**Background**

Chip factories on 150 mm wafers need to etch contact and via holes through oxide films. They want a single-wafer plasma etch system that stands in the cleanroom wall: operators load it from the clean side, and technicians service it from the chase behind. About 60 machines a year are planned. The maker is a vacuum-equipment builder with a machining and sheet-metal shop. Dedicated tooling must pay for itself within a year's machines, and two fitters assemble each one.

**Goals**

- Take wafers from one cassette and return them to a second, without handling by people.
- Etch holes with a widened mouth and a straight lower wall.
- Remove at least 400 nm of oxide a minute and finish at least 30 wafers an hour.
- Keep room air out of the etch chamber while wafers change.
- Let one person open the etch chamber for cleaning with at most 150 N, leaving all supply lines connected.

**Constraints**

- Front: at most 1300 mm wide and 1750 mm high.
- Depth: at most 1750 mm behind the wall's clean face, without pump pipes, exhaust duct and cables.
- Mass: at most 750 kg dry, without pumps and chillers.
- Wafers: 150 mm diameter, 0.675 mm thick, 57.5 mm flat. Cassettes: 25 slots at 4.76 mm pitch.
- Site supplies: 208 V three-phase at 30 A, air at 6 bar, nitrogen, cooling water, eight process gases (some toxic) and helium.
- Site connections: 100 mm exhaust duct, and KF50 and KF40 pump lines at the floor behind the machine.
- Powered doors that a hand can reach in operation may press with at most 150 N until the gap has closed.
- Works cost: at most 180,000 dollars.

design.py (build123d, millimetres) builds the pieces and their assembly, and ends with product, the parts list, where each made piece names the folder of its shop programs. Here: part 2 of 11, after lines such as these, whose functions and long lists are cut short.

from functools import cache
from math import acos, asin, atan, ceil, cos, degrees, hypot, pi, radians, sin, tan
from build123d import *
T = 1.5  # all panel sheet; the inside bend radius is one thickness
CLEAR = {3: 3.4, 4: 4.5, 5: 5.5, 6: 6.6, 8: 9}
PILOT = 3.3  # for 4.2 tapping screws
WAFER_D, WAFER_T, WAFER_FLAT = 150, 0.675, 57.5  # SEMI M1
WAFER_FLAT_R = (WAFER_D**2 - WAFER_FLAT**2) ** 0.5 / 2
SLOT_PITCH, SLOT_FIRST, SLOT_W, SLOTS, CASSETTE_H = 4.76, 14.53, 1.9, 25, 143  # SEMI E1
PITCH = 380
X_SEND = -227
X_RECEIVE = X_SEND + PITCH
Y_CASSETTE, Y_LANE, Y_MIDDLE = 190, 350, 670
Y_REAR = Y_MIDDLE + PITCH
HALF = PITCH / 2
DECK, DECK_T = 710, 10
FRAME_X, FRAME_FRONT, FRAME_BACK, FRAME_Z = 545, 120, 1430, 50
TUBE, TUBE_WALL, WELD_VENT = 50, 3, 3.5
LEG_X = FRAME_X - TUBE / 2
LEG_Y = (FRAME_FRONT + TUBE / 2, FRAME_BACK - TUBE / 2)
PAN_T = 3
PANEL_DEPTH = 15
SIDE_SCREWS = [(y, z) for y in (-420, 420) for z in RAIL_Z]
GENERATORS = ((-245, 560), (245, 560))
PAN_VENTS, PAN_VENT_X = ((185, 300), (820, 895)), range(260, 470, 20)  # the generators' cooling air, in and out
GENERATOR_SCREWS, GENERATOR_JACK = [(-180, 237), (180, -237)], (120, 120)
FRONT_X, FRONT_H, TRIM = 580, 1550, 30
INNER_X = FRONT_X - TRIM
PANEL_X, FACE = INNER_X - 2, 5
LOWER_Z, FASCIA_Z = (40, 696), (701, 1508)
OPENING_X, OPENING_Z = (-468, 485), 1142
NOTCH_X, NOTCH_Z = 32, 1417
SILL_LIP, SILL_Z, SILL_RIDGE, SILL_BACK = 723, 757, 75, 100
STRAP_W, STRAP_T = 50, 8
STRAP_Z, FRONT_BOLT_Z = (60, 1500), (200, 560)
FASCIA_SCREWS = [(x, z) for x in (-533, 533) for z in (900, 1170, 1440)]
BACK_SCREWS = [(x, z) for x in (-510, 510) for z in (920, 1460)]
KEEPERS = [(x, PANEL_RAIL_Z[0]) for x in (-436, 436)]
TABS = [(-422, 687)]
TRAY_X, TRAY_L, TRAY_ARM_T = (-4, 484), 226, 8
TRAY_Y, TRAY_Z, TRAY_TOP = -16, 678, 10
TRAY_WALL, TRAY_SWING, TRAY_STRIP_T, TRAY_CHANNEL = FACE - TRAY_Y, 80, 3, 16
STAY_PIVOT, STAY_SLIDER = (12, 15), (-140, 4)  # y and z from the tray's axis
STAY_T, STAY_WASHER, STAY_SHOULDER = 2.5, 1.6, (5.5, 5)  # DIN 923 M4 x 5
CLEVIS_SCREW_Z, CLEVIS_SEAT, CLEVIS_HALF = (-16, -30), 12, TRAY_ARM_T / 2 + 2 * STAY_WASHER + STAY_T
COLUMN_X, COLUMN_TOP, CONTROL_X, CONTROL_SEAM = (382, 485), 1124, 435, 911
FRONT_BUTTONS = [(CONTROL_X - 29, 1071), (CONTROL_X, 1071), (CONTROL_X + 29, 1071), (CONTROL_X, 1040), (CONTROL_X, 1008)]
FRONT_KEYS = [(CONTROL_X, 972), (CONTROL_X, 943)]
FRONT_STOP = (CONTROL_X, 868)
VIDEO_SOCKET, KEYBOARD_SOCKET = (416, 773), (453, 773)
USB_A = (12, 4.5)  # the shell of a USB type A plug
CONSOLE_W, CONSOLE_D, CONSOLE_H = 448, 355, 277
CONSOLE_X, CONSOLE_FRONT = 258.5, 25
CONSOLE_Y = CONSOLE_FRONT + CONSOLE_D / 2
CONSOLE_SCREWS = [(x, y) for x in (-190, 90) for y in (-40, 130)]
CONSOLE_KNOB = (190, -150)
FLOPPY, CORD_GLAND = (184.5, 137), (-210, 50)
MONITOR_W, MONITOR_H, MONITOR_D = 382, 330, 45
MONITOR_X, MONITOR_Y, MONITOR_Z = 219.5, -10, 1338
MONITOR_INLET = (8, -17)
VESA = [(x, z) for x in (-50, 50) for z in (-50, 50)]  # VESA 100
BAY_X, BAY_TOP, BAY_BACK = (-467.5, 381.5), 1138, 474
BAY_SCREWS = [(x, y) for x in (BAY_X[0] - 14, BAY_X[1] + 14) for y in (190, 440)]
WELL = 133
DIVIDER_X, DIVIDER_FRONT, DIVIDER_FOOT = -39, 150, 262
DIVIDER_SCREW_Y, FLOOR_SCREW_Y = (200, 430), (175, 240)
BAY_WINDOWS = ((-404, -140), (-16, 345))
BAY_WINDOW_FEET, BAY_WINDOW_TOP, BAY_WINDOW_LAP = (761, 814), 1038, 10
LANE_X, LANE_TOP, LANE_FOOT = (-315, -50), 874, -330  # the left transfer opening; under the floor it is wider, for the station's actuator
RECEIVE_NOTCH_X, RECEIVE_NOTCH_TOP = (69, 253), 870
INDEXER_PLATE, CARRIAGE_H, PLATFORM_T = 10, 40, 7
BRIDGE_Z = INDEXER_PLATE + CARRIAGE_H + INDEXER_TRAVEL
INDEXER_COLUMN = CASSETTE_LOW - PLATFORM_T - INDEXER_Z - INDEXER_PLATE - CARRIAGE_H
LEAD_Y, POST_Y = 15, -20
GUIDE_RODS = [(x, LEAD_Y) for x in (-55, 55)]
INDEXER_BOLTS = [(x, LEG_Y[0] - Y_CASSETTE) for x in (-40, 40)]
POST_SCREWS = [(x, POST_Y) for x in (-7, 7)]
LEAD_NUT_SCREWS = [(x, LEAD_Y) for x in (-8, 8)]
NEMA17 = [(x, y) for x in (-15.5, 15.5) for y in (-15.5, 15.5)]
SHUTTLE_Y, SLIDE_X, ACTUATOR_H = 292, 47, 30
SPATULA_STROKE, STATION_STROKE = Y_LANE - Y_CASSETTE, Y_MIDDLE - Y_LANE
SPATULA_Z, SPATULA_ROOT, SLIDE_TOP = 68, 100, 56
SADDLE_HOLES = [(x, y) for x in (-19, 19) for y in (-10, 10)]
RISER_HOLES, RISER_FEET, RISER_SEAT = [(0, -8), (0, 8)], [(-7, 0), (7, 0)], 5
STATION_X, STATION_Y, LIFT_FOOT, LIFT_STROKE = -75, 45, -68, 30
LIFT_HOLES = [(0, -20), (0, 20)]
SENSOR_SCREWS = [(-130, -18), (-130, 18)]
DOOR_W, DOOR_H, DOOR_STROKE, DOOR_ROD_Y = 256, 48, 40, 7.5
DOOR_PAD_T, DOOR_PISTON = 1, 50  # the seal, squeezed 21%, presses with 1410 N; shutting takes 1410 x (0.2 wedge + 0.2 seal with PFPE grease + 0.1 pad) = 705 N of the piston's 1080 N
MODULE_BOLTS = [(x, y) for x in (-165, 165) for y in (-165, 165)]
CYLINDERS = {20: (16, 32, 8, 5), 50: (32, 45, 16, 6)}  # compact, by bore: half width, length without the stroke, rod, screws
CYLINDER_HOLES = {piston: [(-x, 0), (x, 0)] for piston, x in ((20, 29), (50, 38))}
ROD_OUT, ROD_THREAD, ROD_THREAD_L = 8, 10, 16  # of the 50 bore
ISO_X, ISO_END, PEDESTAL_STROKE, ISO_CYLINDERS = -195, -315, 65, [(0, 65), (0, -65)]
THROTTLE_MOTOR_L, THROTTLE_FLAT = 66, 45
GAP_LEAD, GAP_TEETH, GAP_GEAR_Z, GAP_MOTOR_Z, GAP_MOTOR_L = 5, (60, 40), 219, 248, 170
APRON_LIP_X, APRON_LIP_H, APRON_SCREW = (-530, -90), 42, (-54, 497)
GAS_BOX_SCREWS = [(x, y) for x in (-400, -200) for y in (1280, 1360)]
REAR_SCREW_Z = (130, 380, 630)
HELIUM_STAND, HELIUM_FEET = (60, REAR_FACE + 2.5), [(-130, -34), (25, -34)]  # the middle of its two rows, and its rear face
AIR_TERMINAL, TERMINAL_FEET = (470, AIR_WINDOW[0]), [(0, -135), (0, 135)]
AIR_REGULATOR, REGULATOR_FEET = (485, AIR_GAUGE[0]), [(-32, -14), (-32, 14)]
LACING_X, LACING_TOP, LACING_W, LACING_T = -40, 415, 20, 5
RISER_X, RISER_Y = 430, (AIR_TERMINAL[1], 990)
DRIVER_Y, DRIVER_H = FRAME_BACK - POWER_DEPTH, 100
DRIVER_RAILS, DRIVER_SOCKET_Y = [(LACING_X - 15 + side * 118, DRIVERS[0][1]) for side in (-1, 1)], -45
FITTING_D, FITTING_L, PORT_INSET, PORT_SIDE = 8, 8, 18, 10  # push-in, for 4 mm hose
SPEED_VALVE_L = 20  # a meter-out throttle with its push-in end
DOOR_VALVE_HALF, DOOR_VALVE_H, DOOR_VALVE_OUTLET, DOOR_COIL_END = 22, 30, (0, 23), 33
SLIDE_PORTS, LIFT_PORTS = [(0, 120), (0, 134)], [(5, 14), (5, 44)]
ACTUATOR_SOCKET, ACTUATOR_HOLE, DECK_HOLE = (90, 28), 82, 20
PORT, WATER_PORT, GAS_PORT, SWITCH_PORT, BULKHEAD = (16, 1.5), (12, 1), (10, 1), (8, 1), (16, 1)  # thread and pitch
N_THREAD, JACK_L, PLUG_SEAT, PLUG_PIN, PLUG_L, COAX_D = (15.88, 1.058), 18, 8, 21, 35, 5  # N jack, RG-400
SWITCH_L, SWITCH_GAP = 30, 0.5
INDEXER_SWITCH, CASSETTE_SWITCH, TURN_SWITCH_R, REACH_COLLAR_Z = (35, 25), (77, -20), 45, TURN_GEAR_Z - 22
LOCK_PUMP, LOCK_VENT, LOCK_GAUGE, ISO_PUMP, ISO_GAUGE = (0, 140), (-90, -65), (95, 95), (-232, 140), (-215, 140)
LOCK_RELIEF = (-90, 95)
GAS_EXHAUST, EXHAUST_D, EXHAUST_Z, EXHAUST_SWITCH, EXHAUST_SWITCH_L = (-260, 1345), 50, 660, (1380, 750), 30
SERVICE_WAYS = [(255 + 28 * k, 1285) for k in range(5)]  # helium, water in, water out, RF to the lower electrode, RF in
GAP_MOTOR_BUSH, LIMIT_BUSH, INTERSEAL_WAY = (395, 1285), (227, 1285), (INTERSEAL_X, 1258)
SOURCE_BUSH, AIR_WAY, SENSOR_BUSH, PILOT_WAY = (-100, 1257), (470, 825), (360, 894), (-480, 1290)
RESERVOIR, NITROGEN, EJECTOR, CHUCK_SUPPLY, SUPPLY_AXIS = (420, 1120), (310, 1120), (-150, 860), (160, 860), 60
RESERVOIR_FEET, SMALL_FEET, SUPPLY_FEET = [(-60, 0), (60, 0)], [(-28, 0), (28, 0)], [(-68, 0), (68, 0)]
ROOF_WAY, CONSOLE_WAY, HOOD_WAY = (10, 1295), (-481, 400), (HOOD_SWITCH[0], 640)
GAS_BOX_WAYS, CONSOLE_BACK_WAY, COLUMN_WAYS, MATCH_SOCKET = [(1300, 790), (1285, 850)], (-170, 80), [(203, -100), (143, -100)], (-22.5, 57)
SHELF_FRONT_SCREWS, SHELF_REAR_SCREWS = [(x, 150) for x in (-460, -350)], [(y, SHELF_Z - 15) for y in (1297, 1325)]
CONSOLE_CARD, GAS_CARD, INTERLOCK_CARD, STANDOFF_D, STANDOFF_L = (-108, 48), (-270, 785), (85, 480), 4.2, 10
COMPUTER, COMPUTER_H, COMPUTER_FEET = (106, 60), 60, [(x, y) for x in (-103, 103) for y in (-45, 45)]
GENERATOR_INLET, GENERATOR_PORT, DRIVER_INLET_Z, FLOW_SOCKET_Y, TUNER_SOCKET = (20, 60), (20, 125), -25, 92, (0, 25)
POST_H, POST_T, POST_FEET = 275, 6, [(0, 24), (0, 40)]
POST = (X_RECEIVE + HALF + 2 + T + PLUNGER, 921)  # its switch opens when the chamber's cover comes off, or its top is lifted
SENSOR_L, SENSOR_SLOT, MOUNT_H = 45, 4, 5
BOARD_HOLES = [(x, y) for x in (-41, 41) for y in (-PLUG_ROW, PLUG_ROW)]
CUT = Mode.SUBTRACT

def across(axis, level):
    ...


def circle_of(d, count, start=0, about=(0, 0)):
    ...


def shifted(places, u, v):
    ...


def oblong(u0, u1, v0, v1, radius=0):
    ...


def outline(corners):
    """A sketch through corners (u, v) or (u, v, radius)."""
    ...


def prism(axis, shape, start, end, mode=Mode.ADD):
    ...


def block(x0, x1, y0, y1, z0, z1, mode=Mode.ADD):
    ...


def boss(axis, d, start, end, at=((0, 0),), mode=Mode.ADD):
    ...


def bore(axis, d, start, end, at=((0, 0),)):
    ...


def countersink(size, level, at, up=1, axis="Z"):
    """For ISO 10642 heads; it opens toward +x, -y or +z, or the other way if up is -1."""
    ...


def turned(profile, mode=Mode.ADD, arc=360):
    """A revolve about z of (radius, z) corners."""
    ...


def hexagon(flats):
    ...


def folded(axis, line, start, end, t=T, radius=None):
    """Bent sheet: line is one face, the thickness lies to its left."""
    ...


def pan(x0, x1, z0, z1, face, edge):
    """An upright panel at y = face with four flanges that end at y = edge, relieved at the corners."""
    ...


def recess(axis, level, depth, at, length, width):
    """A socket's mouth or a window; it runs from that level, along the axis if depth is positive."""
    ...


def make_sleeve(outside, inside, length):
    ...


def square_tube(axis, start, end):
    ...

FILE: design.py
def make_leg():
    """Drilled for the front and for the rear."""
    with BuildPart() as part:
        square_tube("Z", 0, DECK - DECK_T - FRAME_Z)
        for d, wall in ((CLEAR[8], -TUBE), (16, TUBE)):  # the bolt's head passes the rear wall
            bore("Y", d, 0, wall, [(0, z - FRAME_Z) for z in FRONT_BOLT_Z])
        bore("Y", 5, 0, TUBE, [(0, z - FRAME_Z) for z in REAR_SCREW_Z])
    return part.part


def make_side_rail():
    half = (FRAME_BACK - FRAME_FRONT) / 2 - TUBE
    with BuildPart() as part:
        square_tube("Y", -half, half)
        bore("Z", WELD_VENT, -TUBE, 0)
    return part.part


def make_cross_rail():
    """The holes carry the indexers and the card shelf on one rail, and vent the others for welding."""
    with BuildPart() as part:
        square_tube("X", TUBE - FRAME_X, FRAME_X - TUBE)
        bore("Z", 6, 0, TUBE, [(x + u, 0) for x in (X_SEND, X_RECEIVE) for u, _ in INDEXER_BOLTS])
        bore("Z", 5, -TUBE, 0, shifted(SHELF_FRONT_SCREWS, 0, -LEG_Y[0]))
    return part.part


def make_foot_plate():
    with BuildPart() as part:
        prism("Z", oblong(-TUBE / 2, TUBE / 2, -TUBE / 2, TUBE / 2, 4), -10, 0)
        bore("Z", 16, -10, 0)
    return part.part


def make_levelling_foot():
    with BuildPart() as part:
        turned([(0, 0), (36, 0), (36, 20, 2), (14, 24), (8, 24), (8, 85), (0, 85)])
        prism("Z", hexagon(24), FRAME_Z - 18, FRAME_Z - 10)
    return part.part


PAN_UNIT_SCREWS = shifted(RESERVOIR_FEET, *RESERVOIR) + shifted(SMALL_FEET, *NITROGEN) + shifted(SMALL_FEET, *EJECTOR) + shifted(SUPPLY_FEET, *CHUCK_SUPPLY)


def make_floor_pan():
    with BuildPart() as part:
        block(TUBE + 2 - FRAME_X, FRAME_X - TUBE - 2, LEG_Y[0], FRAME_BACK, -PAN_T, 0)
        block(-LEG_X, LEG_X, FRAME_FRONT + TUBE + 2, FRAME_BACK - TUBE - 2, -PAN_T, 0)
        with BuildSketch():
            for front, back in PAN_VENTS:
                with Locations(*[(side * x, (front + back) / 2) for side in (-1, 1) for x in PAN_VENT_X]):
                    RectangleRounded(10, back - front, 3)
        extrude(amount=-PAN_T, mode=CUT)
        bore("Z", 5, -PAN_T, 0, [p for at in GENERATORS for p in shifted(GENERATOR_SCREWS, *at)] + PAN_UNIT_SCREWS)
    return part.part


def actuator_feet(stroke):
    return [(x, y) for x in (-68, stroke + 128) for y in (-10, 10)]


SHUTTLE_FEET = shifted(actuator_feet(PITCH), X_SEND + SLIDE_X, SHUTTLE_Y)
DECK_UNIT_SCREWS = shifted(HELIUM_FEET, *HELIUM_STAND) + shifted(TERMINAL_FEET, *AIR_TERMINAL) + shifted(REGULATOR_FEET, *AIR_REGULATOR)
STATION_FEET = [(X_SEND + STATION_X + v, Y_LANE + STATION_Y + u) for u, v in actuator_feet(STATION_STROKE)]
DECK_BUSHES = [(X_RECEIVE + SLIDE_X + ACTUATOR_SOCKET[0], SHUTTLE_Y + ACTUATOR_HOLE), (X_SEND + STATION_X - ACTUATOR_HOLE, Y_MIDDLE + STATION_Y + ACTUATOR_SOCKET[0]),
               *SERVICE_WAYS[3:], SOURCE_BUSH, ROOF_WAY, CONSOLE_WAY, HOOD_WAY, SENSOR_BUSH, GAP_MOTOR_BUSH, LIMIT_BUSH]
HOSE_WAYS = [*SERVICE_WAYS[:3], AIR_WAY, INTERSEAL_WAY, PILOT_WAY]


def make_deck():
    rod, ears, barrel = HALF - DOOR_ROD_Y, (-56, 56), (-35, 35)
    openings = [  # a station, and the opening's x and y from it
        (X_SEND, Y_CASSETTE, -100, 100, -90, 79), (X_RECEIVE, Y_CASSETTE, -100, 100, -90, 79),
        (X_SEND, Y_LANE, -51, 22, -33, STATION_STROKE + 130), (X_SEND + SLIDE_X, Y_LANE, -12, PITCH + 28, 47, 90), (*AIR_TERMINAL, -78, -48, -83, 122),
        (X_SEND, Y_REAR, -68, 106, -68, 68), (X_SEND + ISO_X, Y_REAR, -78, 71, -100, 120), (X_SEND + ISO_X, Y_REAR, -78, 6, 100, 183),
        (X_SEND, Y_REAR - rod, *ears, *barrel), (X_SEND + rod, Y_REAR, *barrel, *ears),
        (X_RECEIVE, Y_MIDDLE, -68, 68, -106, 68),
        (X_RECEIVE - rod, Y_MIDDLE, *barrel, *ears), (X_RECEIVE, Y_MIDDLE + rod, *ears, *barrel),
        (X_RECEIVE, Y_REAR, -80, 80, 0, 176), (X_RECEIVE, Y_REAR, -140, 144, -84, 74),
    ]
    under_locks = lambda *ports: shifted(ports, X_SEND, Y_REAR) + [(X_RECEIVE + y, Y_MIDDLE - x) for x, y in ports]
    with BuildPart() as part:
        block(-FRAME_X, FRAME_X, FRAME_FRONT, FRAME_BACK, -DECK_T, 0)
        for x, y, x0, x1, y0, y1 in openings:
            prism("Z", oblong(x + x0, x + x1, y + y0, y + y1, 6), -DECK_T, 0, CUT)
        for station in ((X_SEND, Y_REAR), (X_RECEIVE, Y_MIDDLE), (X_RECEIVE, Y_REAR)):
            bore("Z", CLEAR[8], -DECK_T, 0, shifted(MODULE_BOLTS, *station))
        bore("Z", 5, -DECK_T, 0, BAY_SCREWS + GAS_BOX_SCREWS + DECK_UNIT_SCREWS + [APRON_SCREW] + [(POST[0] + v, POST[1] - u) for u, v in POST_FEET])
        bore("Z", DECK_HOLE, -DECK_T, 0, DECK_BUSHES + HOSE_WAYS)
        bore("Z", 86, -DECK_T, 0, under_locks(LOCK_PUMP))
        bore("Z", 40, -DECK_T, 0, under_locks(LOCK_GAUGE, LOCK_RELIEF))
        bore("Z", 56, -DECK_T, 0, under_locks(LOCK_VENT))
        bore("Z", EXHAUST_D + 0.2, -DECK_T, 0, [GAS_EXHAUST])
        bore("Z", 4, -DECK_T, 0, SHUTTLE_FEET + STATION_FEET + shifted(SENSOR_SCREWS, X_SEND, Y_MIDDLE))
    return part.part


def make_deck_bush():
    with BuildPart() as part:
        turned([(8, -DECK_T), (DECK_HOLE / 2, -DECK_T), (DECK_HOLE / 2, 0), (12, 0), (12, 2), (8, 2, 1.5)])
    return part.part


def make_lacing_bar():
    with BuildPart() as part:
        block(-LACING_T / 2, LACING_T / 2, FRAME_FRONT + TUBE, DRIVER_Y, -LACING_W, 0)
    return part.part


def make_lacing_riser():
    reach = RISER_X - LACING_X
    with BuildPart() as part:
        folded("Y", [(reach + 30, DECK - DECK_T - LACING_TOP), (reach, DECK - DECK_T - LACING_TOP), (reach, 0), (LACING_T / 2, 0)], -LACING_W / 2, LACING_W / 2, 3)
    return part.part


def make_panel_boss():
    return make_sleeve(12, 4, PANEL_DEPTH - T)


def make_side_panel():
    half = (FRAME_BACK - FRAME_FRONT) / 2 - 2
    with BuildPart() as part:
        pan(-half, half, FRAME_Z, DECK - 2, -PANEL_DEPTH, 0)
        bore("Y", CLEAR[4], -PANEL_DEPTH, 0, SIDE_SCREWS)
    return part.part


def make_generator():
    with BuildPart() as part:
        block(-215, 215, -225, 225, 0, 177)
        block(-241.3, 241.3, -228, -225, 0, 177)  # 19 inch rack, 4 U
        block(-200, 200, -247, 247, 0, 3)
        for z in range(40, 150, 14):
            block(-190, -20, -228, -226, z, z + 7, CUT)
        boss("Y", N_THREAD[0], 225, 225 + JACK_L, [GENERATOR_JACK])
        bore("Y", 115, 222, 225, [(-100, 90)])
        recess("Y", 225, -18.2, GENERATOR_INLET, 34.4, 27.4)  # IEC 60320 C20
        for x, z in shifted([(0, 3), (-6.5, -5), (6.5, -5)], *GENERATOR_INLET):
            block(x - 2.5, x + 2.5, 206, 224, z - 1, z + 1)
        recess("Y", 225, -6.2, GENERATOR_PORT, 17, 8)  # D-sub 9
        bore("Z", CLEAR[5], 0, 3, GENERATOR_SCREWS)
    return part.part


# ---- Front
def make_jamb():
    with BuildPart() as part:
        prism("Y", [(0, 0), (TRIM, 0), (TRIM, FRONT_H), (0, FRONT_H - TRIM)], -FRAME_FRONT / 2, FRAME_FRONT / 2)
        block(2, TRIM - 2, 2 - FRAME_FRONT / 2, FRAME_FRONT / 2 - 2, 0, FRONT_H, CUT)
    return part.part


def make_head():
    with BuildPart() as part:
        prism("Y", [(-INNER_X, 0), (INNER_X, 0), (FRONT_X, TRIM), (-FRONT_X, TRIM)], -FRAME_FRONT / 2, FRAME_FRONT / 2)
        block(-FRONT_X, FRONT_X, 2 - FRAME_FRONT / 2, FRAME_FRONT / 2 - 2, 2, TRIM - 2, CUT)
    return part.part


def make_strap():
    with BuildPart() as part:
        block(-STRAP_W, 0, -STRAP_T / 2, STRAP_T / 2, *STRAP_Z)
        bore("Y", 8, -STRAP_T, STRAP_T, [(LEG_X - INNER_X, z) for z in FRONT_BOLT_Z])
        bore("Y", CLEAR[4], -STRAP_T, STRAP_T, [(x - INNER_X, z) for x, z in FASCIA_SCREWS if x > 0])
        bore("Y", 4, -STRAP_T, STRAP_T, [(x - INNER_X, z) for x, z in BACK_SCREWS if x > 0])
    return part.part


def make_panel_rail():
    with BuildPart() as part:
        block(-INNER_X, INNER_X, 0, 8, -30, 30)
    return part.part


def make_kick_strip():
    with BuildPart() as part:
        folded("X", [(8, 3), (22.5, 3), (22.5, 70)], -INNER_X, INNER_X)
    return part.part


CLEVIS_SCREWS = [(x, TRAY_Z + z) for x in TRAY_X for z in CLEVIS_SCREW_Z]


def make_lower_panel():
    with BuildPart() as part:
        pan(-PANEL_X, PANEL_X, *LOWER_Z, FACE, FACE + PANEL_DEPTH)
        bore("Y", CLEAR[4], FACE, FACE + T, KEEPERS + TABS + CLEVIS_SCREWS)
    return part.part


def make_keeper():
    with BuildPart() as part:
        prism("Z", oblong(-11, 11, -11, 39, 3), 0, 6)
        chamfer(part.edges().group_by(Axis.Z)[-1], 1)
        bore("Z", CLEAR[4], 0, 6)
        countersink(4, 6, [(0, 0)])
    return part.part


def make_tab():
    with BuildPart() as part:
        prism("Z", oblong(-13, 17, -6.5, 11, 3), 0, 6)
        chamfer(part.edges().group_by(Axis.Z)[-1], 1)
        bore("Z", CLEAR[4], 0, 6)
        countersink(4, 6, [(0, 0)])
    return part.part


def make_fascia():
    lip, back = PANEL_X - 28, FRAME_FRONT - STRAP_T
    left, right = OPENING_X
    with BuildPart() as part:
        folded("Z", [(-lip, back), (-PANEL_X, back), (-PANEL_X, FACE), (PANEL_X, FACE), (PANEL_X, back), (lip, back)], *FASCIA_Z)
        prism("Y", [(left, 0), (right, 0), (right, NOTCH_Z), (NOTCH_X, NOTCH_Z), (NOTCH_X, OPENING_Z), (left, OPENING_Z)], FACE, FACE + T, CUT)
        bore("Y", PILOT, back - T, back, FASCIA_SCREWS)
    return part.part


def make_reveal():
    with BuildPart() as part:
        block(0, T, FACE + T, FRAME_FRONT - 1, FASCIA_Z[0], NOTCH_Z)
    return part.part


def make_sill():
    with BuildPart() as part:
        folded("X", [(SILL_BACK, SILL_Z), (SILL_RIDGE - 2, SILL_Z), (FACE, SILL_LIP), (FACE, FASCIA_Z[0])], *OPENING_X)
    return part.part


def make_back_panel():
    half, top = INNER_X - 28, FRONT_H - TRIM + 10
    left, right = CONSOLE_X - CONSOLE_W / 2 - 3, CONSOLE_X + CONSOLE_W / 2 + 3
    with BuildPart() as part:
        block(-half, half, 0, T, DECK + 5, top)
        block(BAY_X[0] - 1, BAY_X[1] + 1, 0, T, DECK, BAY_TOP + 3, CUT)
        block(left, right, 0, T, BAY_TOP - 1, NOTCH_Z + 1, CUT)
        bore("Y", CLEAR[4], 0, T, BACK_SCREWS)
    return part.part


# ---- Controls
VIDEO_SCREWS = shifted([(-12.5, 0), (12.5, 0)], *VIDEO_SOCKET)


def make_control_column():
    left, right = COLUMN_X
    x, z = VIDEO_SOCKET
    with BuildPart() as part:
        folded("Z", [(left, FRAME_FRONT - 1), (left, SILL_RIDGE), (right, SILL_RIDGE)], SILL_Z, COLUMN_TOP)
        bore("Y", 16.2, SILL_RIDGE, SILL_RIDGE + T, FRONT_BUTTONS + FRONT_KEYS + [KEYBOARD_SOCKET])
        bore("Y", 22.3, SILL_RIDGE, SILL_RIDGE + T, [FRONT_STOP])
        prism("Y", oblong(x - 9, x + 9, z - 5, z + 5, 2), SILL_RIDGE, SILL_RIDGE + T, CUT)
        bore("Y", 3, SILL_RIDGE, SILL_RIDGE + T, VIDEO_SCREWS)
    return part.part


def make_control_plate():
    with BuildPart() as part:
        block(COLUMN_X[0] + 2, COLUMN_X[1] - 1, -T, 0, CONTROL_SEAM, COLUMN_TOP - 2)
        chamfer(part.edges().filter_by(Axis.Y), 13)
        bore("Y", 16.2, -T, 0, FRONT_BUTTONS + FRONT_KEYS)
    return part.part


def make_button_body():
    with BuildPart() as part:
        turned([(0, -32), (7, -32), (7, -14), (8, -14), (8, 0), (11, 0), (11, 2), (9.5, 4), (8, 4), (8, 1), (0, 1)])
    return part.part


def make_button_cap():
    with BuildPart() as part:
        turned([(0, 1), (7.9, 1), (7.9, 5.5, 1.5), (0, 5.5)])
    return part.part


def make_key_switch():
    with BuildPart() as part:
        turned([(0, -32), (7, -32), (7, -14), (8, -14), (8, 0), (12, 0), (12, 2), (10, 5), (8.5, 5), (8.5, 1), (0, 1)])
    return part.part


def make_switch_key():
    with BuildPart() as part:
        boss("Z", 16.6, 1, 6)
        prism("X", [(-4, 6), (4, 6), (4, 11), (10, 14, 2), (10, 28, 6), (-10, 28, 6), (-10, 14, 2), (-4, 11)], -1.2, 1.2)
        bore("X", 4, -2, 2, [(0, 23)])
    return part.part


def make_stop_plate():
    with BuildPart() as part:
        prism("Z", oblong(-37.5, 37.5, -37.5, 37.5, 5), 0, T)
        bore("Z", 22.3, 0, T)
    return part.part


def make_stop_guard():
    with BuildPart() as part:
        turned([(11.15, 0), (29, 0), (33.5, 27), (33.5, 32, 1), (30.5, 32, 1), (26, 2), (11.15, 2)])
    return part.part


def make_stop_button():
    with BuildPart() as part:
        turned([(0, -40), (10, -40), (10, -16), (11, -16), (11, 0), (15, 0), (15, 10), (10, 10), (10, 17), (19, 17), (19, 26, 4), (0, 28)])
    return part.part


def make_video_socket():
    with BuildPart() as part:
        prism("Z", oblong(-15.5, 15.5, -6.3, 6.3, 1.5), 0, 1)
        prism("Z", [(-7.2, -4, 2), (7.2, -4, 2), (8.6, 4, 2), (-8.6, 4, 2)], -10, 6)
        bore("Z", CLEAR[3], 0, 1, [(-12.5, 0), (12.5, 0)])
    return part.part


def make_keyboard_socket():
    with BuildPart() as part:
        prism("Z", oblong(-13, 13, -11, 11, 2), 0, 4)
        boss("Z", 16, -18, 0)
        recess("Z", 4, -10, (0, 0), USB_A[0] - 0.04, USB_A[1] - 0.04)  # its springs grip the plug's shell
    return part.part


def make_keyboard_plug():
    with BuildPart() as part:
        block(-USB_A[0] / 2, USB_A[0] / 2, -USB_A[1] / 2, USB_A[1] / 2, -5, 4)
        prism("Z", oblong(-9, 9, -6, 6, 3), 4, 30)
    return part.part


# ---- Console, monitor and tray
def case(width, depth, height):
    """Floor, front and back of a sheet case, with lips for its cover."""
    y = depth / 2
    folded("X", [(22 - y, height), (-y, height), (-y, 0), (y, 0), (y, height), (y - 22, height)], -width / 2, width / 2)


def case_cover(width, depth, height):
    x = width / 2 + T
    folded("Y", [(x, 0), (x, height + T), (-x, height + T), (-x, 0)], -depth / 2, depth / 2)


def lip_relief(width, depth, height):
    """The lips end short of the cover's bends."""
    for side in (-1, 1):
        block(side * (width / 2 - 2), side * width / 2, -depth / 2, depth / 2, height - 4, height, CUT)


CONSOLE_COVER_SCREWS = [(x, CONSOLE_D / 2 - 12) for x in (-170, 0, 170)]
MONITOR_SCREWS = shifted(VESA, MONITOR_X, MONITOR_Z)
FLOPPY_SCREWS = shifted([(0, -57), (0, 57)], *FLOPPY)


def make_console_case():
    front = -CONSOLE_D / 2
    x, z = FLOPPY
    with BuildPart() as part:
        case(CONSOLE_W, CONSOLE_D, CONSOLE_H)
        lip_relief(CONSOLE_W, CONSOLE_D, CONSOLE_H)
        block(x - 13, x + 13, front, front + T, z - 51, z + 51, CUT)
        bore("Y", 3, front, front + T, FLOPPY_SCREWS)
        bore("Y", 8.2, front, front + T, [CORD_GLAND])
        bore("Y", CLEAR[4], front, front + T, shifted(MONITOR_SCREWS, -CONSOLE_X, -BAY_TOP))
        bore("Z", CLEAR[4], 0, T, CONSOLE_SCREWS)
        bore("Z", PILOT, CONSOLE_H - T, CONSOLE_H, CONSOLE_COVER_SCREWS)
        bore("Z", CLEAR[6], 0, T, [CONSOLE_KNOB])
        bore("Z", STANDOFF_D, 0, T, shifted(BOARD_HOLES, *CONSOLE_CARD) + shifted(COMPUTER_FEET, *COMPUTER))
        bore("Z", DECK_HOLE, 0, T, COLUMN_WAYS)
        bore("Y", DECK_HOLE, -front - T, -front, [CONSOLE_BACK_WAY])
        bore("Y", 28, front, front + T, [(MONITOR_X - CONSOLE_X, MONITOR_Z - BAY_TOP)])  # the video plug passes it
    return part.part


def make_console_cover():
    with BuildPart() as part:
        case_cover(CONSOLE_W, CONSOLE_D, CONSOLE_H)
        bore("Z", CLEAR[4], CONSOLE_H, CONSOLE_H + T, CONSOLE_COVER_SCREWS)
        for y in range(-20, 140, 16):  # vents
            prism("X", oblong(y, y + 6, 150, 230, 2.5), -CONSOLE_W, CONSOLE_W, CUT)
    return part.part


def make_floppy_drive():
    with BuildPart() as part:
        block(-12.7, 12.7, -50.8, 50.8, -140, 0)
        prism("Z", oblong(-14, 14, -62, 62, 2), 0, 1.5)
        block(-12.7, 12.7, -52, 52, 1.5, 6)
        block(-5, -1, -46, 46, -20, 6, CUT)
        block(-8, 5, -17, 17, 2, 6, CUT)
        block(3, 9, 24, 37, 6, 9)
        boss("Z", 4, 6, 7, [(6, -32)])
        bore("Z", CLEAR[3], 0, 1.5, [(0, -57), (0, 57)])
    return part.part


def make_console_knob():
    with BuildPart() as part:
        turned([(0, -10), (3, -10), (3, 0), (10, 0), (10, 9, 1.5), (0, 9)])
    return part.part


def make_cord_gland():
    with BuildPart() as part:
        turned([(2, -14), (4, -14), (4, 0), (5.5, 0), (5.5, 12, 3), (2, 12)])
        prism("Z", hexagon(12), 0, 3)
    return part.part


def make_monitor():
    x, z = MONITOR_W / 2, MONITOR_H / 2
    with BuildPart() as part:
        prism("Y", oblong(-x, x, -z, z, 4), -MONITOR_D, -22)
        chamfer(part.edges().group_by(Axis.Y)[0], 1.5)
        prism("Y", oblong(30 - x, x - 30, 25 - z, z - 30, 20), -22, 0)
        block(16 - x, x - 16, -MONITOR_D, 4 - MONITOR_D, 19 - z, z - 19, CUT)
        bore("Y", 4, -10, 0, VESA)
        block(72, x - 14, -MONITOR_D, 1 - MONITOR_D, -z, 6 - z, CUT)
        for key in range(74, 160, 17):  # menu and power keys
            block(key, key + 16, -MONITOR_D, 2 - MONITOR_D, 1.5 - z, 5 - z)
        bore("Z", 5.6, 25 - z, 35 - z, [MONITOR_INLET])
        recess("Y", 0, -9.2, (0, 0), 15, 6)  # HDMI
    return part.part


def make_screen():
    with BuildPart() as part:
        block(16 - MONITOR_W / 2, MONITOR_W / 2 - 16, 2 - MONITOR_D, 4 - MONITOR_D, 19 - MONITOR_H / 2, MONITOR_H / 2 - 19)
    return part.part

def make_monitor_bracket():
    shelf = -MONITOR_H / 2 - 11
    with BuildPart() as part:
        folded("X", [(-14, shelf + 8), (-14, shelf), (T, shelf), (T, 70)], -158, 145)
        bore("Y", CLEAR[4], 0, T, VESA)
        bore("Y", 28, 0, T)
    return part.part


def make_monitor_spacer():
    return make_sleeve(12, CLEAR[4], CONSOLE_FRONT - MONITOR_Y - T)


TRAY_W = TRAY_X[1] - TRAY_X[0] - TRAY_ARM_T


def make_tray():
    """The stay lies in the channel along its right edge."""
    half = TRAY_W / 2
    edge = half - TRAY_CHANNEL
    with BuildPart() as part:
        folded("X", [(0, TRAY_TOP), (-TRAY_L, TRAY_TOP), (-TRAY_L, -8)], -half, half)
        block(-half, 8 - half, -20, 0, 0, TRAY_TOP, CUT)
        block(edge - 2 * T, half, 6 - TRAY_L, 0, 0, TRAY_TOP, CUT)
        folded("Y", [(half, T - 8), (edge, T - 8), (edge, TRAY_TOP), (edge - 10, TRAY_TOP)], 8 - TRAY_L, -26)
        block(edge - 5, edge, STAY_SLIDER[0] - 5, STAY_SLIDER[0] + 5, -1, TRAY_TOP, CUT)  # for the stay's screw
    return part.part


def tray_arm(top):
    with BuildPart() as part:
        prism("X", [(0, -8), (0, 8), (-18, 8), (-50, top), (-TRAY_L - 2, top, 3), (-TRAY_L - 2, -8, 3)], -TRAY_ARM_T / 2, TRAY_ARM_T / 2)
        boss("X", 16, -TRAY_ARM_T / 2, TRAY_ARM_T / 2)
        bore("X", 6.1, -TRAY_ARM_T, TRAY_ARM_T)
    return part.part


def make_left_tray_arm():
    return tray_arm(12)


def make_right_tray_arm():
    with BuildPart() as part:
        add(tray_arm(23))
        bore("X", 4, -TRAY_ARM_T, TRAY_ARM_T, [STAY_SLIDER])
    return part.part


def make_tray_clevis():
    with BuildPart() as part:
        prism("X", [(TRAY_WALL, -38), (TRAY_WALL, 7), (-16, 7, 4), (-16, -38, 4)], -CLEVIS_HALF, CLEVIS_HALF)
        block(-TRAY_ARM_T / 2 - 0.3, TRAY_ARM_T / 2 + 0.3, -16, TRAY_WALL, -8, 7, CUT)
        bore("X", 6, -CLEVIS_HALF, CLEVIS_HALF)
        bore("Y", CLEAR[4], -16, TRAY_WALL, [(0, z) for z in CLEVIS_SCREW_Z])
        bore("Y", 8, -16, TRAY_WALL - CLEVIS_SEAT, [(0, z) for z in CLEVIS_SCREW_Z])
    return part.part


def make_tray_strip():
    """Welded between the clevises; its ear carries the stay."""
    half = (TRAY_X[1] - TRAY_X[0]) / 2 - CLEVIS_HALF
    with BuildPart() as part:
        folded("Z", [(half, 2), (half, TRAY_WALL), (-half, TRAY_WALL)], -12, 22.5, TRAY_STRIP_T)
        bore("X", 4, half - TRAY_STRIP_T, half, [STAY_PIVOT])
    return part.part


def stay_span(angle):
    """From the stay's pivot to its slider, with the tray raised so far."""
    return Vector(0, *STAY_SLIDER).rotate(Axis.X, -angle) - Vector(0, *STAY_PIVOT)


def make_tray_stay():
    """Disc springs press it on nylon washers, so that the raised tray stays up; the slot's inner end is the stop."""
    near, far, width = stay_span(TRAY_SWING).length, stay_span(0).length + 1, STAY_SHOULDER[0] + 0.2
    with BuildPart() as part:
        with BuildSketch():
            SlotCenterPoint((near / 2, 0), (near, 0), 10)
            Circle(6.5)
            SlotCenterPoint(((near + far) / 2, 0), (far, 0), 14)
            SlotCenterPoint(((near + far) / 2, 0), (far, 0), width, mode=CUT)
        extrude(amount=STAY_T)
        bore("Z", width, 0, STAY_T)
    return part.part


def make_stay_screw():
    """Its shoulder bears on z = 0."""
    d, length = STAY_SHOULDER
    with BuildPart() as part:
        turned([(0, -6), (2, -6), (2, 0), (d / 2, 0), (d / 2, length), (4.25, length), (4.25, length + 2.4), (0, length + 2.4)])
        block(-5, 5, -0.6, 0.6, length + 1.2, length + 2.4, CUT)
    return part.part


def make_disc_spring():
    """DIN 2093 A 12.5, at its free height; 300 N as fitted."""
    with BuildPart() as part:
        turned([(6.25, 0), (6.25, 0.7), (3.1, 1), (3.1, 0.3)])
    return part.part


def make_dowel(d, length):
    with BuildPart() as part:
        boss("Z", d, 0, length)
        chamfer(part.edges().filter_by(GeomType.CIRCLE), d / 10)
    return part.part


def make_tray_mat():
    with BuildPart() as part:
        prism("Z", oblong(1 - TRAY_W / 2, TRAY_W / 2 - TRAY_CHANNEL - 14, 8 - TRAY_L, -21, 3), 0, 2)
    return part.part


def make_keyboard():
    key, row_pitch = 18, 22.5
    rows = [[1, 1, 1, 1, 3.5, 1, 1, 1, 1, 1.5, 1, 1], [2] + [1] * 13, [1.75] + [1] * 10 + [2.25, 1], [1.5] + [1] * 11 + [1.5, 1], [1] * 12 + [2, 1], [1] * 15]
    top = Plane.XY.offset(20).rotated((6, 0, 0))
    with BuildPart() as part:
        prism("Z", oblong(-145, 145, -82, 82, 6), 0, 30)
        split(bisect_by=top, keep=Keep.BOTTOM)
        fillet(part.faces().sort_by(Axis.Z)[-1].edges(), 2)
        extrude(top * outline(oblong(-137, 137, -69, 69)), amount=3, dir=-top.z_dir, mode=CUT)
        with BuildSketch(top.offset(-3)):
            add([outline(oblong(key * (sum(widths[:k]) - 7.5) + 0.5, key * (sum(widths[:k + 1]) - 7.5) - 0.5, row_pitch * (row - 3) + 0.5, row_pitch * (row - 2) - 0.5))
                 for row, widths in enumerate(rows) for k in range(len(widths))])
        extrude(amount=7, taper=15)
    return part.part


def mouse_body(inset):
    rows = ((-60, 6, 7), (-56, 17, 19), (-46, 26, 29), (-22, 32, 36), (6, 30, 34), (34, 29, 25), (52, 25, 16), (59, 17, 12))  # y, half width, height
    with BuildPart() as part:
        for y, half, height in rows:
            with BuildSketch(across("Y", y * (1 - inset / 60))), Locations((0, height / 4)):
                Ellipse(half - inset, 0.75 * height - inset)
        loft()
    return part.part


def make_mouse():
    seam = [(-61, 2), (-45, 3), (-30, 7), (-15, 13), (0, 15), (15, 14), (35, 10), (60, 6)]  # between shell and base
    with BuildPart() as part:
        add(mouse_body(0))
        prism("X", seam + shifted(seam, 0, 0.6)[::-1], -40, 40, CUT)
        add(mouse_body(1))
        split(bisect_by=Plane.XY)
        block(-0.3, 0.3, 8, 60, 11, 40, CUT)  # the buttons
        block(-40, 40, 7.4, 8, 18, 40, CUT)
        block(-4.5, 4.5, 21, 43, 16, 40, CUT)
        boss("X", 20, -3.5, 3.5, [(32, 18)])
    return part.part


# ---- Cassette bay
def make_bay_liner():
    left, right = BAY_X
    with BuildPart() as part:
        folded("Y", [(right + 24, DECK + T), (right, DECK + T), (right, BAY_TOP), (left, BAY_TOP), (left, DECK + T), (left - 24, DECK + T)], FRAME_FRONT, BAY_BACK)
        block(left + 2 * T, right - 2 * T, FACE + 3, FRAME_FRONT, BAY_TOP - T, BAY_TOP)
        bore("Z", CLEAR[5], DECK, DECK + T, BAY_SCREWS)
        recess("Z", DECK, 8, CONSOLE_WAY, 40, 32)  # round the console cable's bush
        bore("Z", CLEAR[4], BAY_TOP - T, BAY_TOP, [(DIVIDER_X, y) for y in DIVIDER_SCREW_Y])
        bore("Z", PILOT, BAY_TOP - T, BAY_TOP, shifted(CONSOLE_SCREWS, CONSOLE_X, CONSOLE_Y))
    return part.part


def make_bay_back():
    with BuildPart() as part:
        block(*BAY_X, 0, T, DECK, BAY_TOP)
        for left, right in BAY_WINDOWS:
            block(left + BAY_WINDOW_LAP, right - BAY_WINDOW_LAP, 0, T, LANE_TOP + 2 * BAY_WINDOW_LAP, BAY_WINDOW_TOP - BAY_WINDOW_LAP, CUT)
        block(*LANE_X, 0, T, DECK, LANE_TOP, CUT)
        block(LANE_FOOT, LANE_X[0], 0, T, DECK, SILL_Z, CUT)
        block(30, 304, 0, T, DECK, 797, CUT)
    return part.part


def bay_window(k, notch, notch_top):
    """A smoked pane, notched from below."""
    with BuildPart() as part:
        block(*BAY_WINDOWS[k], -3, 0, BAY_WINDOW_FEET[k], BAY_WINDOW_TOP)
        block(*notch, -3, 0, DECK, notch_top, CUT)
    return part.part


def make_left_bay_window():
    return bay_window(0, LANE_X, LANE_TOP)


def make_right_bay_window():
    return bay_window(1, RECEIVE_NOTCH_X, RECEIVE_NOTCH_TOP)


def make_bay_header():
    with BuildPart() as part:
        folded("X", [(-20, 0), (-20, -30), (0, -30)], BAY_X[0] + 2 * T, BAY_X[1] - 2 * T)
    return part.part


BAY_FLOOR_W = 100


def make_bay_floor():
    half = (BAY_BACK - FRAME_FRONT) / 2
    with BuildPart() as part:
        block(0, BAY_FLOOR_W, -half, half, -T, 0)
    return part.part


def make_middle_floor():
    with BuildPart() as part:
        block(X_SEND + WELL - 12 - DIVIDER_X, X_RECEIVE - WELL - DIVIDER_X, SILL_BACK + 1, DIVIDER_FOOT, -T, 0)
        bore("Z", CLEAR[4], -T, 0, [(0, y) for y in FLOOR_SCREW_Y])
    return part.part


def make_divider():
    top, lane = BAY_TOP - T, DECK + SPATULA_Z + 14
    with BuildPart() as part:
        prism("X", [(DIVIDER_FRONT, SILL_Z), (DIVIDER_FOOT, SILL_Z), (DIVIDER_FOOT, lane, 5), (BAY_BACK - 1, lane), (BAY_BACK - 1, top), (DIVIDER_FRONT, top)], -4, 4)
        bore("Z", 4, top - 14, top, [(0, y) for y in DIVIDER_SCREW_Y])
        bore("Z", 4, SILL_Z, SILL_Z + 14, [(0, y) for y in FLOOR_SCREW_Y])
    return part.part


# ---- Bought drives
def make_stepper():
    """NEMA 17, 48 long: the face at z = 0, the shaft toward +z."""
    with BuildPart() as part:
        block(-21, 21, -21, 21, -48, 0)
        chamfer(part.edges().filter_by(Axis.Z), 3)
        boss("Z", 22, 0, 2)
        bore("Z", 8.1, -40, 2)
        bore("Z", 3, -6, 0, NEMA17)
    return part.part


def make_stepper_shaft(d, length):
    with BuildPart() as part:
        boss("Z", 8, -40, 2)
        boss("Z", d, 2, length)
    return part.part


def make_small_stepper(flange_z):
    """NEMA 11, 32 long, with a two-hole flange at its face or its back."""
    with BuildPart() as part:
        block(-14, 14, -14, 14, -32, 0)
        chamfer(part.edges().filter_by(Axis.Z), 2.5)
        block(-11, 11, -25, 25, flange_z, flange_z + 3)
        bore("Z", 5.06, -28, 0)
        bore("Z", CLEAR[3], -32, 0, LIFT_HOLES)
    return part.part


def make_throttle_motor():
    """A NEMA 11 stepper behind its gearhead, on whose side a sensor reads the output's angle."""
    with BuildPart() as part:
        add(make_small_stepper(-3))
        boss("Z", 25, -34, -32)
        prism("Z", oblong(-14, 14, -14, 14, 3), -THROTTLE_MOTOR_L, -34)
        block(-9, 9, -17, -14, -26, -8)
    return part.part


def make_small_shaft():
    with BuildPart() as part:
        boss("Z", 5, -28, 9)
        block(2, 3, -3, 3, 1, 9, CUT)
    return part.part


ALIGNER_PORT = (7, -20)


def make_aligner_motor():
    """Vacuum reaches its hollow shaft through a ring passage."""
    with BuildPart() as part:
        add(make_small_stepper(-32))
        boss("Y", FITTING_D, 14, 14 + FITTING_L, [ALIGNER_PORT])
        bore("Z", 18, ALIGNER_PORT[1] - 2, ALIGNER_PORT[1] + 2)
        bore("Y", 2.5, 0, 14 + FITTING_L, [ALIGNER_PORT])
    return part.part


def make_aligner_shaft():
    with BuildPart() as part:
        add(make_small_shaft())
        bore("Z", 2, ALIGNER_PORT[1] - 2, 9)
        bore("X", 1.6, -3, 3, [(0, ALIGNER_PORT[1])])
    return part.part


def make_position_switch():
    """Its sensing face is at z = 0."""
    with BuildPart() as part:
        boss("Z", SWITCH_PORT[0], -SWITCH_L, 0)
        chamfer(part.edges().filter_by(GeomType.CIRCLE), 0.6)
    return part.part


def make_gear_motor(d, gearbox, side, motor, circle, flange):
    """Flange face at z = 0, shaft toward +z."""
    with BuildPart() as part:
        boss("Z", flange, -5, 0)
        boss("Z", d, -gearbox, -5)
        boss("Z", side, -gearbox - motor, -gearbox)
        bore("Z", 8.06, -25, 0)
        bore("Z", CLEAR[3] if flange > d else 3, -8, 0, circle_of(circle, 4, 45))
    return part.part


def make_gap_motor():
    with BuildPart() as part:
        add(make_gear_motor(42, 55, 40, GAP_MOTOR_L - 55, 32, 42))
        block(-6.7, 6.7, -3.7, 3.7, -GAP_MOTOR_L, 6.2 - GAP_MOTOR_L, CUT)  # socket, 2 x 4 poles at 3 mm
    return part.part


def make_gear_motor_shaft(d, length):
    with BuildPart() as part:
        boss("Z", 8, -25, 1)
        boss("Z", d, 1, length)
        block(d / 2 - 0.5, d, -d, d, 3, length, CUT)
    return part.part


def make_driver(poles):
    """Its rail stands at y = 0; sockets for pluggable terminals of pitch 3.81: the motor's on top, supply and bus in front."""
    half = 3.81 * poles / 2 + 0.6
    with BuildPart() as part:
        rail_housing(26, DRIVER_H, 75)
        mirror(about=Plane.XZ, mode=Mode.REPLACE)
        block(-5.7, 5.7, DRIVER_SOCKET_Y - half, DRIVER_SOCKET_Y + half, DRIVER_H / 2 - 6.2, DRIVER_H / 2, CUT)
        recess("Y", -75, 6.2, (0, DRIVER_INLET_Z), 11.4, 16.5)
    return part.part


def cylinder_length(piston, stroke):
    return CYLINDERS[piston][1] + stroke


def cylinder_ports(piston, stroke):
    """At the rod's end and at the far end, in y and z."""
    return [(PORT_SIDE, -PORT_INSET), (PORT_SIDE, PORT_INSET - cylinder_length(piston, stroke))]


@cache
def speed_valve():
    """A meter-out throttle in a cylinder's port, with its locked needle toward +x and a push-in end."""
    with BuildPart() as part:
        boss("Z", FITTING_D + 1, 0, SPEED_VALVE_L - FITTING_L)
        boss("Z", FITTING_D, 0, SPEED_VALVE_L)
        boss("X", 6, 0, 13, [(0, 7)])
    return part.part


def cylinder_half(piston):
    return CYLINDERS[piston][0]


def cylinder_body(piston, stroke, rear_flange=False):
    """A compact air cylinder: the rod's face at z = 0, the body below."""
    (half, _, rod, screw), length, ear = CYLINDERS[piston], cylinder_length(piston, stroke), CYLINDER_HOLES[piston][1][0] + 7
    flange = -length if rear_flange else -8
    prism("Z", oblong(-half, half, -half, half, 5), -length, 0)
    prism("Z", oblong(-ear, ear, -12, 12, 6), flange, flange + 8)
    bore("Z", piston, -stroke - 24, -14)
    bore("Z", rod + 0.06, -14, 0)
    bore("Z", CLEAR[screw], -length, 0, CYLINDER_HOLES[piston])
    for side in (-1, 1):
        recess("Y", side * half, -side * SENSOR_SLOT, (0, -length / 2), SENSOR_SLOT, length)


def make_cylinder(piston, stroke, rear_flange=False):
    with BuildPart() as part:
        cylinder_body(piston, stroke, rear_flange)
        add([place * speed_valve() for place in facing("+X", cylinder_half(piston), cylinder_ports(piston, stroke))])
    return part.part


def make_door_cylinder():
    with BuildPart() as part:
        add(make_cylinder(DOOR_PISTON, DOOR_STROKE))
        bore("Z", 8, DOOR_CYLINDER_END, DOOR_CYLINDER_END + 12)
    return part.part


def make_door_valve():
    """It feeds an outer door with 0.6 bar: 118 N, less the seals' drag. Its coil lets the full pressure through, and is
    wired through a switch that only shuts in the last 6 of the stroke, when the door already laps the slit by 2."""
    with BuildPart() as part:
        boss("Z", 8, -10, 0)
        prism("Z", oblong(-DOOR_VALVE_HALF, DOOR_VALVE_HALF, -11, 11, 2), 0, DOOR_VALVE_H)
        block(-10, 10, 11, DOOR_COIL_END, 4, DOOR_VALVE_H - 4)
        boss("Z", FITTING_D, DOOR_VALVE_H, DOOR_VALVE_H + FITTING_L)
        boss("X", FITTING_D, DOOR_VALVE_HALF, DOOR_VALVE_HALF + FITTING_L, [DOOR_VALVE_OUTLET])
    return part.part


def make_large_rod(piston, stroke, male):
    """Drawn in; its end is tapped M10, or has a stud."""
    with BuildPart() as part:
        boss("Z", piston - 0.1, -stroke - 24, -stroke - 14)
        boss("Z", CYLINDERS[piston][2], -stroke - 14, ROD_OUT)
        for side in (-1, 1):
            block(side * 6.5, side * 9, -8, 8, 2, ROD_OUT, CUT)
        if male:
            boss("Z", ROD_THREAD, ROD_OUT, ROD_OUT + ROD_THREAD_L)
        else:
            bore("Z", ROD_THREAD, ROD_OUT - ROD_THREAD_L, ROD_OUT)
    return part.part


def make_piston_rod(piston, stroke, reach):
    """Drawn in; its shoulder stands reach over the cylinder's face, with an M5 tip."""
    with BuildPart() as part:
        boss("Z", piston - 0.1, -stroke - 24, -stroke - 14)
        boss("Z", 8, -stroke - 14, reach)
        boss("Z", 5, reach, reach + 9)
    return part.part


def make_belt_actuator(stroke):
    with BuildPart() as part:
        block(-60, stroke + 60, -20, 20, 0, ACTUATOR_H - 6.5)
        prism("X", oblong(-20, 20, 0, 42, 4), stroke + 60, stroke + 120)
        block(-75, stroke + 135, -16, 16, 0, 4)
        block(-25, stroke + 25, -4.05, 4.05, 16, ACTUATOR_H, CUT)
        block(-25, stroke + 25, -12.05, 12.05, 7.95, 16.05, CUT)
        bore("Z", CLEAR[4], 0, 4, actuator_feet(stroke))
        bore("Y", 7, 12.8, 20, shifted([ACTUATOR_SOCKET], stroke, 0))  # M8 socket
    return part.part


def make_saddle():
    with BuildPart() as part:
        block(-25, 25, -20, 20, ACTUATOR_H - 6, ACTUATOR_H)
        block(-25, 25, -4, 4, 16, ACTUATOR_H - 6)
        block(-25, 25, -12, 12, 8, 16)
        bore("Z", 4, ACTUATOR_H - 6, ACTUATOR_H, SADDLE_HOLES)
    return part.part


SLIDE_FEET = shifted(SADDLE_HOLES, 0, SHUTTLE_Y - Y_CASSETTE - SPATULA_ROOT)


def make_air_slide():
    with BuildPart() as part:
        block(-12, 12, -21, SPATULA_STROKE + 21, 0, 19.5)
        block(-24, 24, -14, 18, 0, 4)
        boss("Z", FITTING_D, -FITTING_L, 0, SLIDE_PORTS)
        boss("X", 6, 12, 21, [(y, 14) for _, y in SLIDE_PORTS])  # the needles of its throttles
        block(-3.05, 3.05, -15, SPATULA_STROKE + 15, 14, 20, CUT)
        block(-8.05, 8.05, -15, SPATULA_STROKE + 15, 5.95, 14.05, CUT)
        bore("Z", CLEAR[4], 0, 4, SLIDE_FEET)
        block(12 - SENSOR_SLOT, 12, 20, SPATULA_STROKE + 21, 1, 1 + SENSOR_SLOT, CUT)
    return part.part


def make_air_slide_table():
    top = SLIDE_TOP - ACTUATOR_H
    with BuildPart() as part:
        block(-12, 12, -15, 15, 20, top)
        block(-3, 3, -15, 15, 14, 20)
        block(-8, 8, -15, 15, 6, 14)
        bore("Z", 3, 20, top, RISER_FEET)
    return part.part


def make_guided_cylinder():
    with BuildPart() as part:
        block(-13, 13, -29, 29, 0, 58)
        add([place * speed_valve() for place in facing("+Y", 29, LIFT_PORTS)])
        bore("Z", 8.06, 10, 58, LIFT_HOLES)
        bore("Z", 12, 10, 16 + LIFT_STROKE)
        bore("Z", 6.06, 16, 58)
        bore("Z", 4, 0, 8, LIFT_HOLES)
        recess("X", 13, -SENSOR_SLOT, (0, 52), 58, SENSOR_SLOT)
    return part.part


def make_guided_plate():
    with BuildPart() as part:
        block(-11, 11, -28, 28, 60, -LIFT_FOOT)
        boss("Z", 8, 11, 60, LIFT_HOLES)
        boss("Z", 6, 16, 60)
        boss("Z", 11.9, 10, 16)
        bore("Z", 3, 61, -LIFT_FOOT, LIFT_HOLES)
    return part.part


# ---- Cassettes and indexers
def make_cassette():
    rib = [(46, -70), (56, -70), (82, -38, 25), (82, 64), (69, 64), (69, -22, 20), (46, -54)]
    with BuildPart() as part:
        prism("Z", rib, 0, CASSETTE_H - 8)
        with Locations(*[(60, 0, SLOT_FIRST + k * SLOT_PITCH) for k in range(SLOTS)]):
            Box(60, 160, SLOT_W, mode=CUT)
        block(WAFER_D / 2 + 1.25, 80, -8, 64, 0, CASSETTE_H - 3)
        block(45, 55, -72, -62, 0, CASSETTE_H - 3)
        block(WAFER_D / 2 + 1.25, 86, 64, 70, 0, CASSETTE_H)
        prism("Y", oblong(66, 86, CASSETTE_H - 3, CASSETTE_H + 6, 2), 64, 70)  # pick-up ear
        mirror(about=Plane.YZ)
        prism("Z", [(-55, -72), (55, -72), (78, -45, 20), (78, 70), (62, 70), (56, 48), (-56, 48), (-62, 70), (-78, 70), (-78, -45, 20)], CASSETTE_H - 3, CASSETTE_H)
        block(-70, 70, -5, 5, 0, 5)  # H-bar
    return part.part


def make_cassette_handle():
    with BuildPart() as part:
        prism("Z", oblong(-47, 47, -45, 25, 9), 6, 11)
        boss("Z", 9, 0, 6, [(x, y) for x in (-38, 38) for y in (-36, 16)])
        block(-40, 40, -38, 18, 10, 11, CUT)
    return part.part


def make_cassette_card():
    with BuildPart() as part:
        block(-40, 40, -38, 18, 10, 12)
    return part.part


def make_wafer():
    with BuildPart() as part:
        boss("Z", WAFER_D, 0, WAFER_T)
        block(-WAFER_D, WAFER_D, WAFER_FLAT_R, WAFER_D, 0, WAFER_T, CUT)
    return part.part


def make_indexer_base():
    motor = shifted(NEMA17, 0, LEAD_Y)
    with BuildPart() as part:
        block(-72, 72, -62, 42, 0, INDEXER_PLATE)
        bore("Z", 22.1, 0, INDEXER_PLATE, [(0, LEAD_Y)])
        bore("Z", CLEAR[6], 0, INDEXER_PLATE, INDEXER_BOLTS + GUIDE_RODS)
        bore("Z", CLEAR[3], 0, INDEXER_PLATE, motor)
        bore("Z", 6.5, 6, INDEXER_PLATE, motor)
        bore("Z", SWITCH_PORT[0], 0, INDEXER_PLATE, [INDEXER_SWITCH])
    return part.part


def make_guide_rod():
    length = BRIDGE_Z - INDEXER_PLATE
    with BuildPart() as part:
        boss("Z", 12, 0, length)
        bore("Z", 6, 0, 14)
        bore("Z", 6, length - 14, length)
    return part.part


def make_indexer_bridge():
    with BuildPart() as part:
        block(-68, 68, LEAD_Y - 12, LEAD_Y + 12, 0, INDEXER_PLATE)
        bore("Z", CLEAR[6], 0, INDEXER_PLATE, GUIDE_RODS)
        bore("Z", 9, 0, INDEXER_PLATE, [(0, LEAD_Y)])
    return part.part


def make_indexer_carriage():
    with BuildPart() as part:
        prism("Z", [(-20, -36), (20, -36), (72, -2), (72, 32), (-72, 32), (-72, -2)], 0, CARRIAGE_H)
        bore("Z", 21, 0, CARRIAGE_H, GUIDE_RODS)
        bore("Z", 10.5, 0, CARRIAGE_H, [(0, LEAD_Y)])
        bore("Z", 24, 0, 8, [(0, LEAD_Y)])
        bore("Z", 3, 8, 18, LEAD_NUT_SCREWS)
        bore("Z", CLEAR[5], 0, CARRIAGE_H, POST_SCREWS)
        bore("Z", 10, 0, CARRIAGE_H - 20, POST_SCREWS)
    return part.part


def make_lead_nut():
    with BuildPart() as part:
        turned([(4.03, -3.5), (11, -3.5), (11, 0), (5.1, 0), (5.1, 12), (4.03, 12)])
        bore("Z", CLEAR[3], -4, 0, shifted(LEAD_NUT_SCREWS, 0, -LEAD_Y))
    return part.part


def make_indexer_column():
    screws = shifted(POST_SCREWS, 0, -POST_Y)
    with BuildPart() as part:
        boss("Z", 28, 0, INDEXER_COLUMN)
        bore("Z", 5, 0, 14, screws)
        bore("Z", 4, INDEXER_COLUMN - 12, INDEXER_COLUMN, screws)
    return part.part
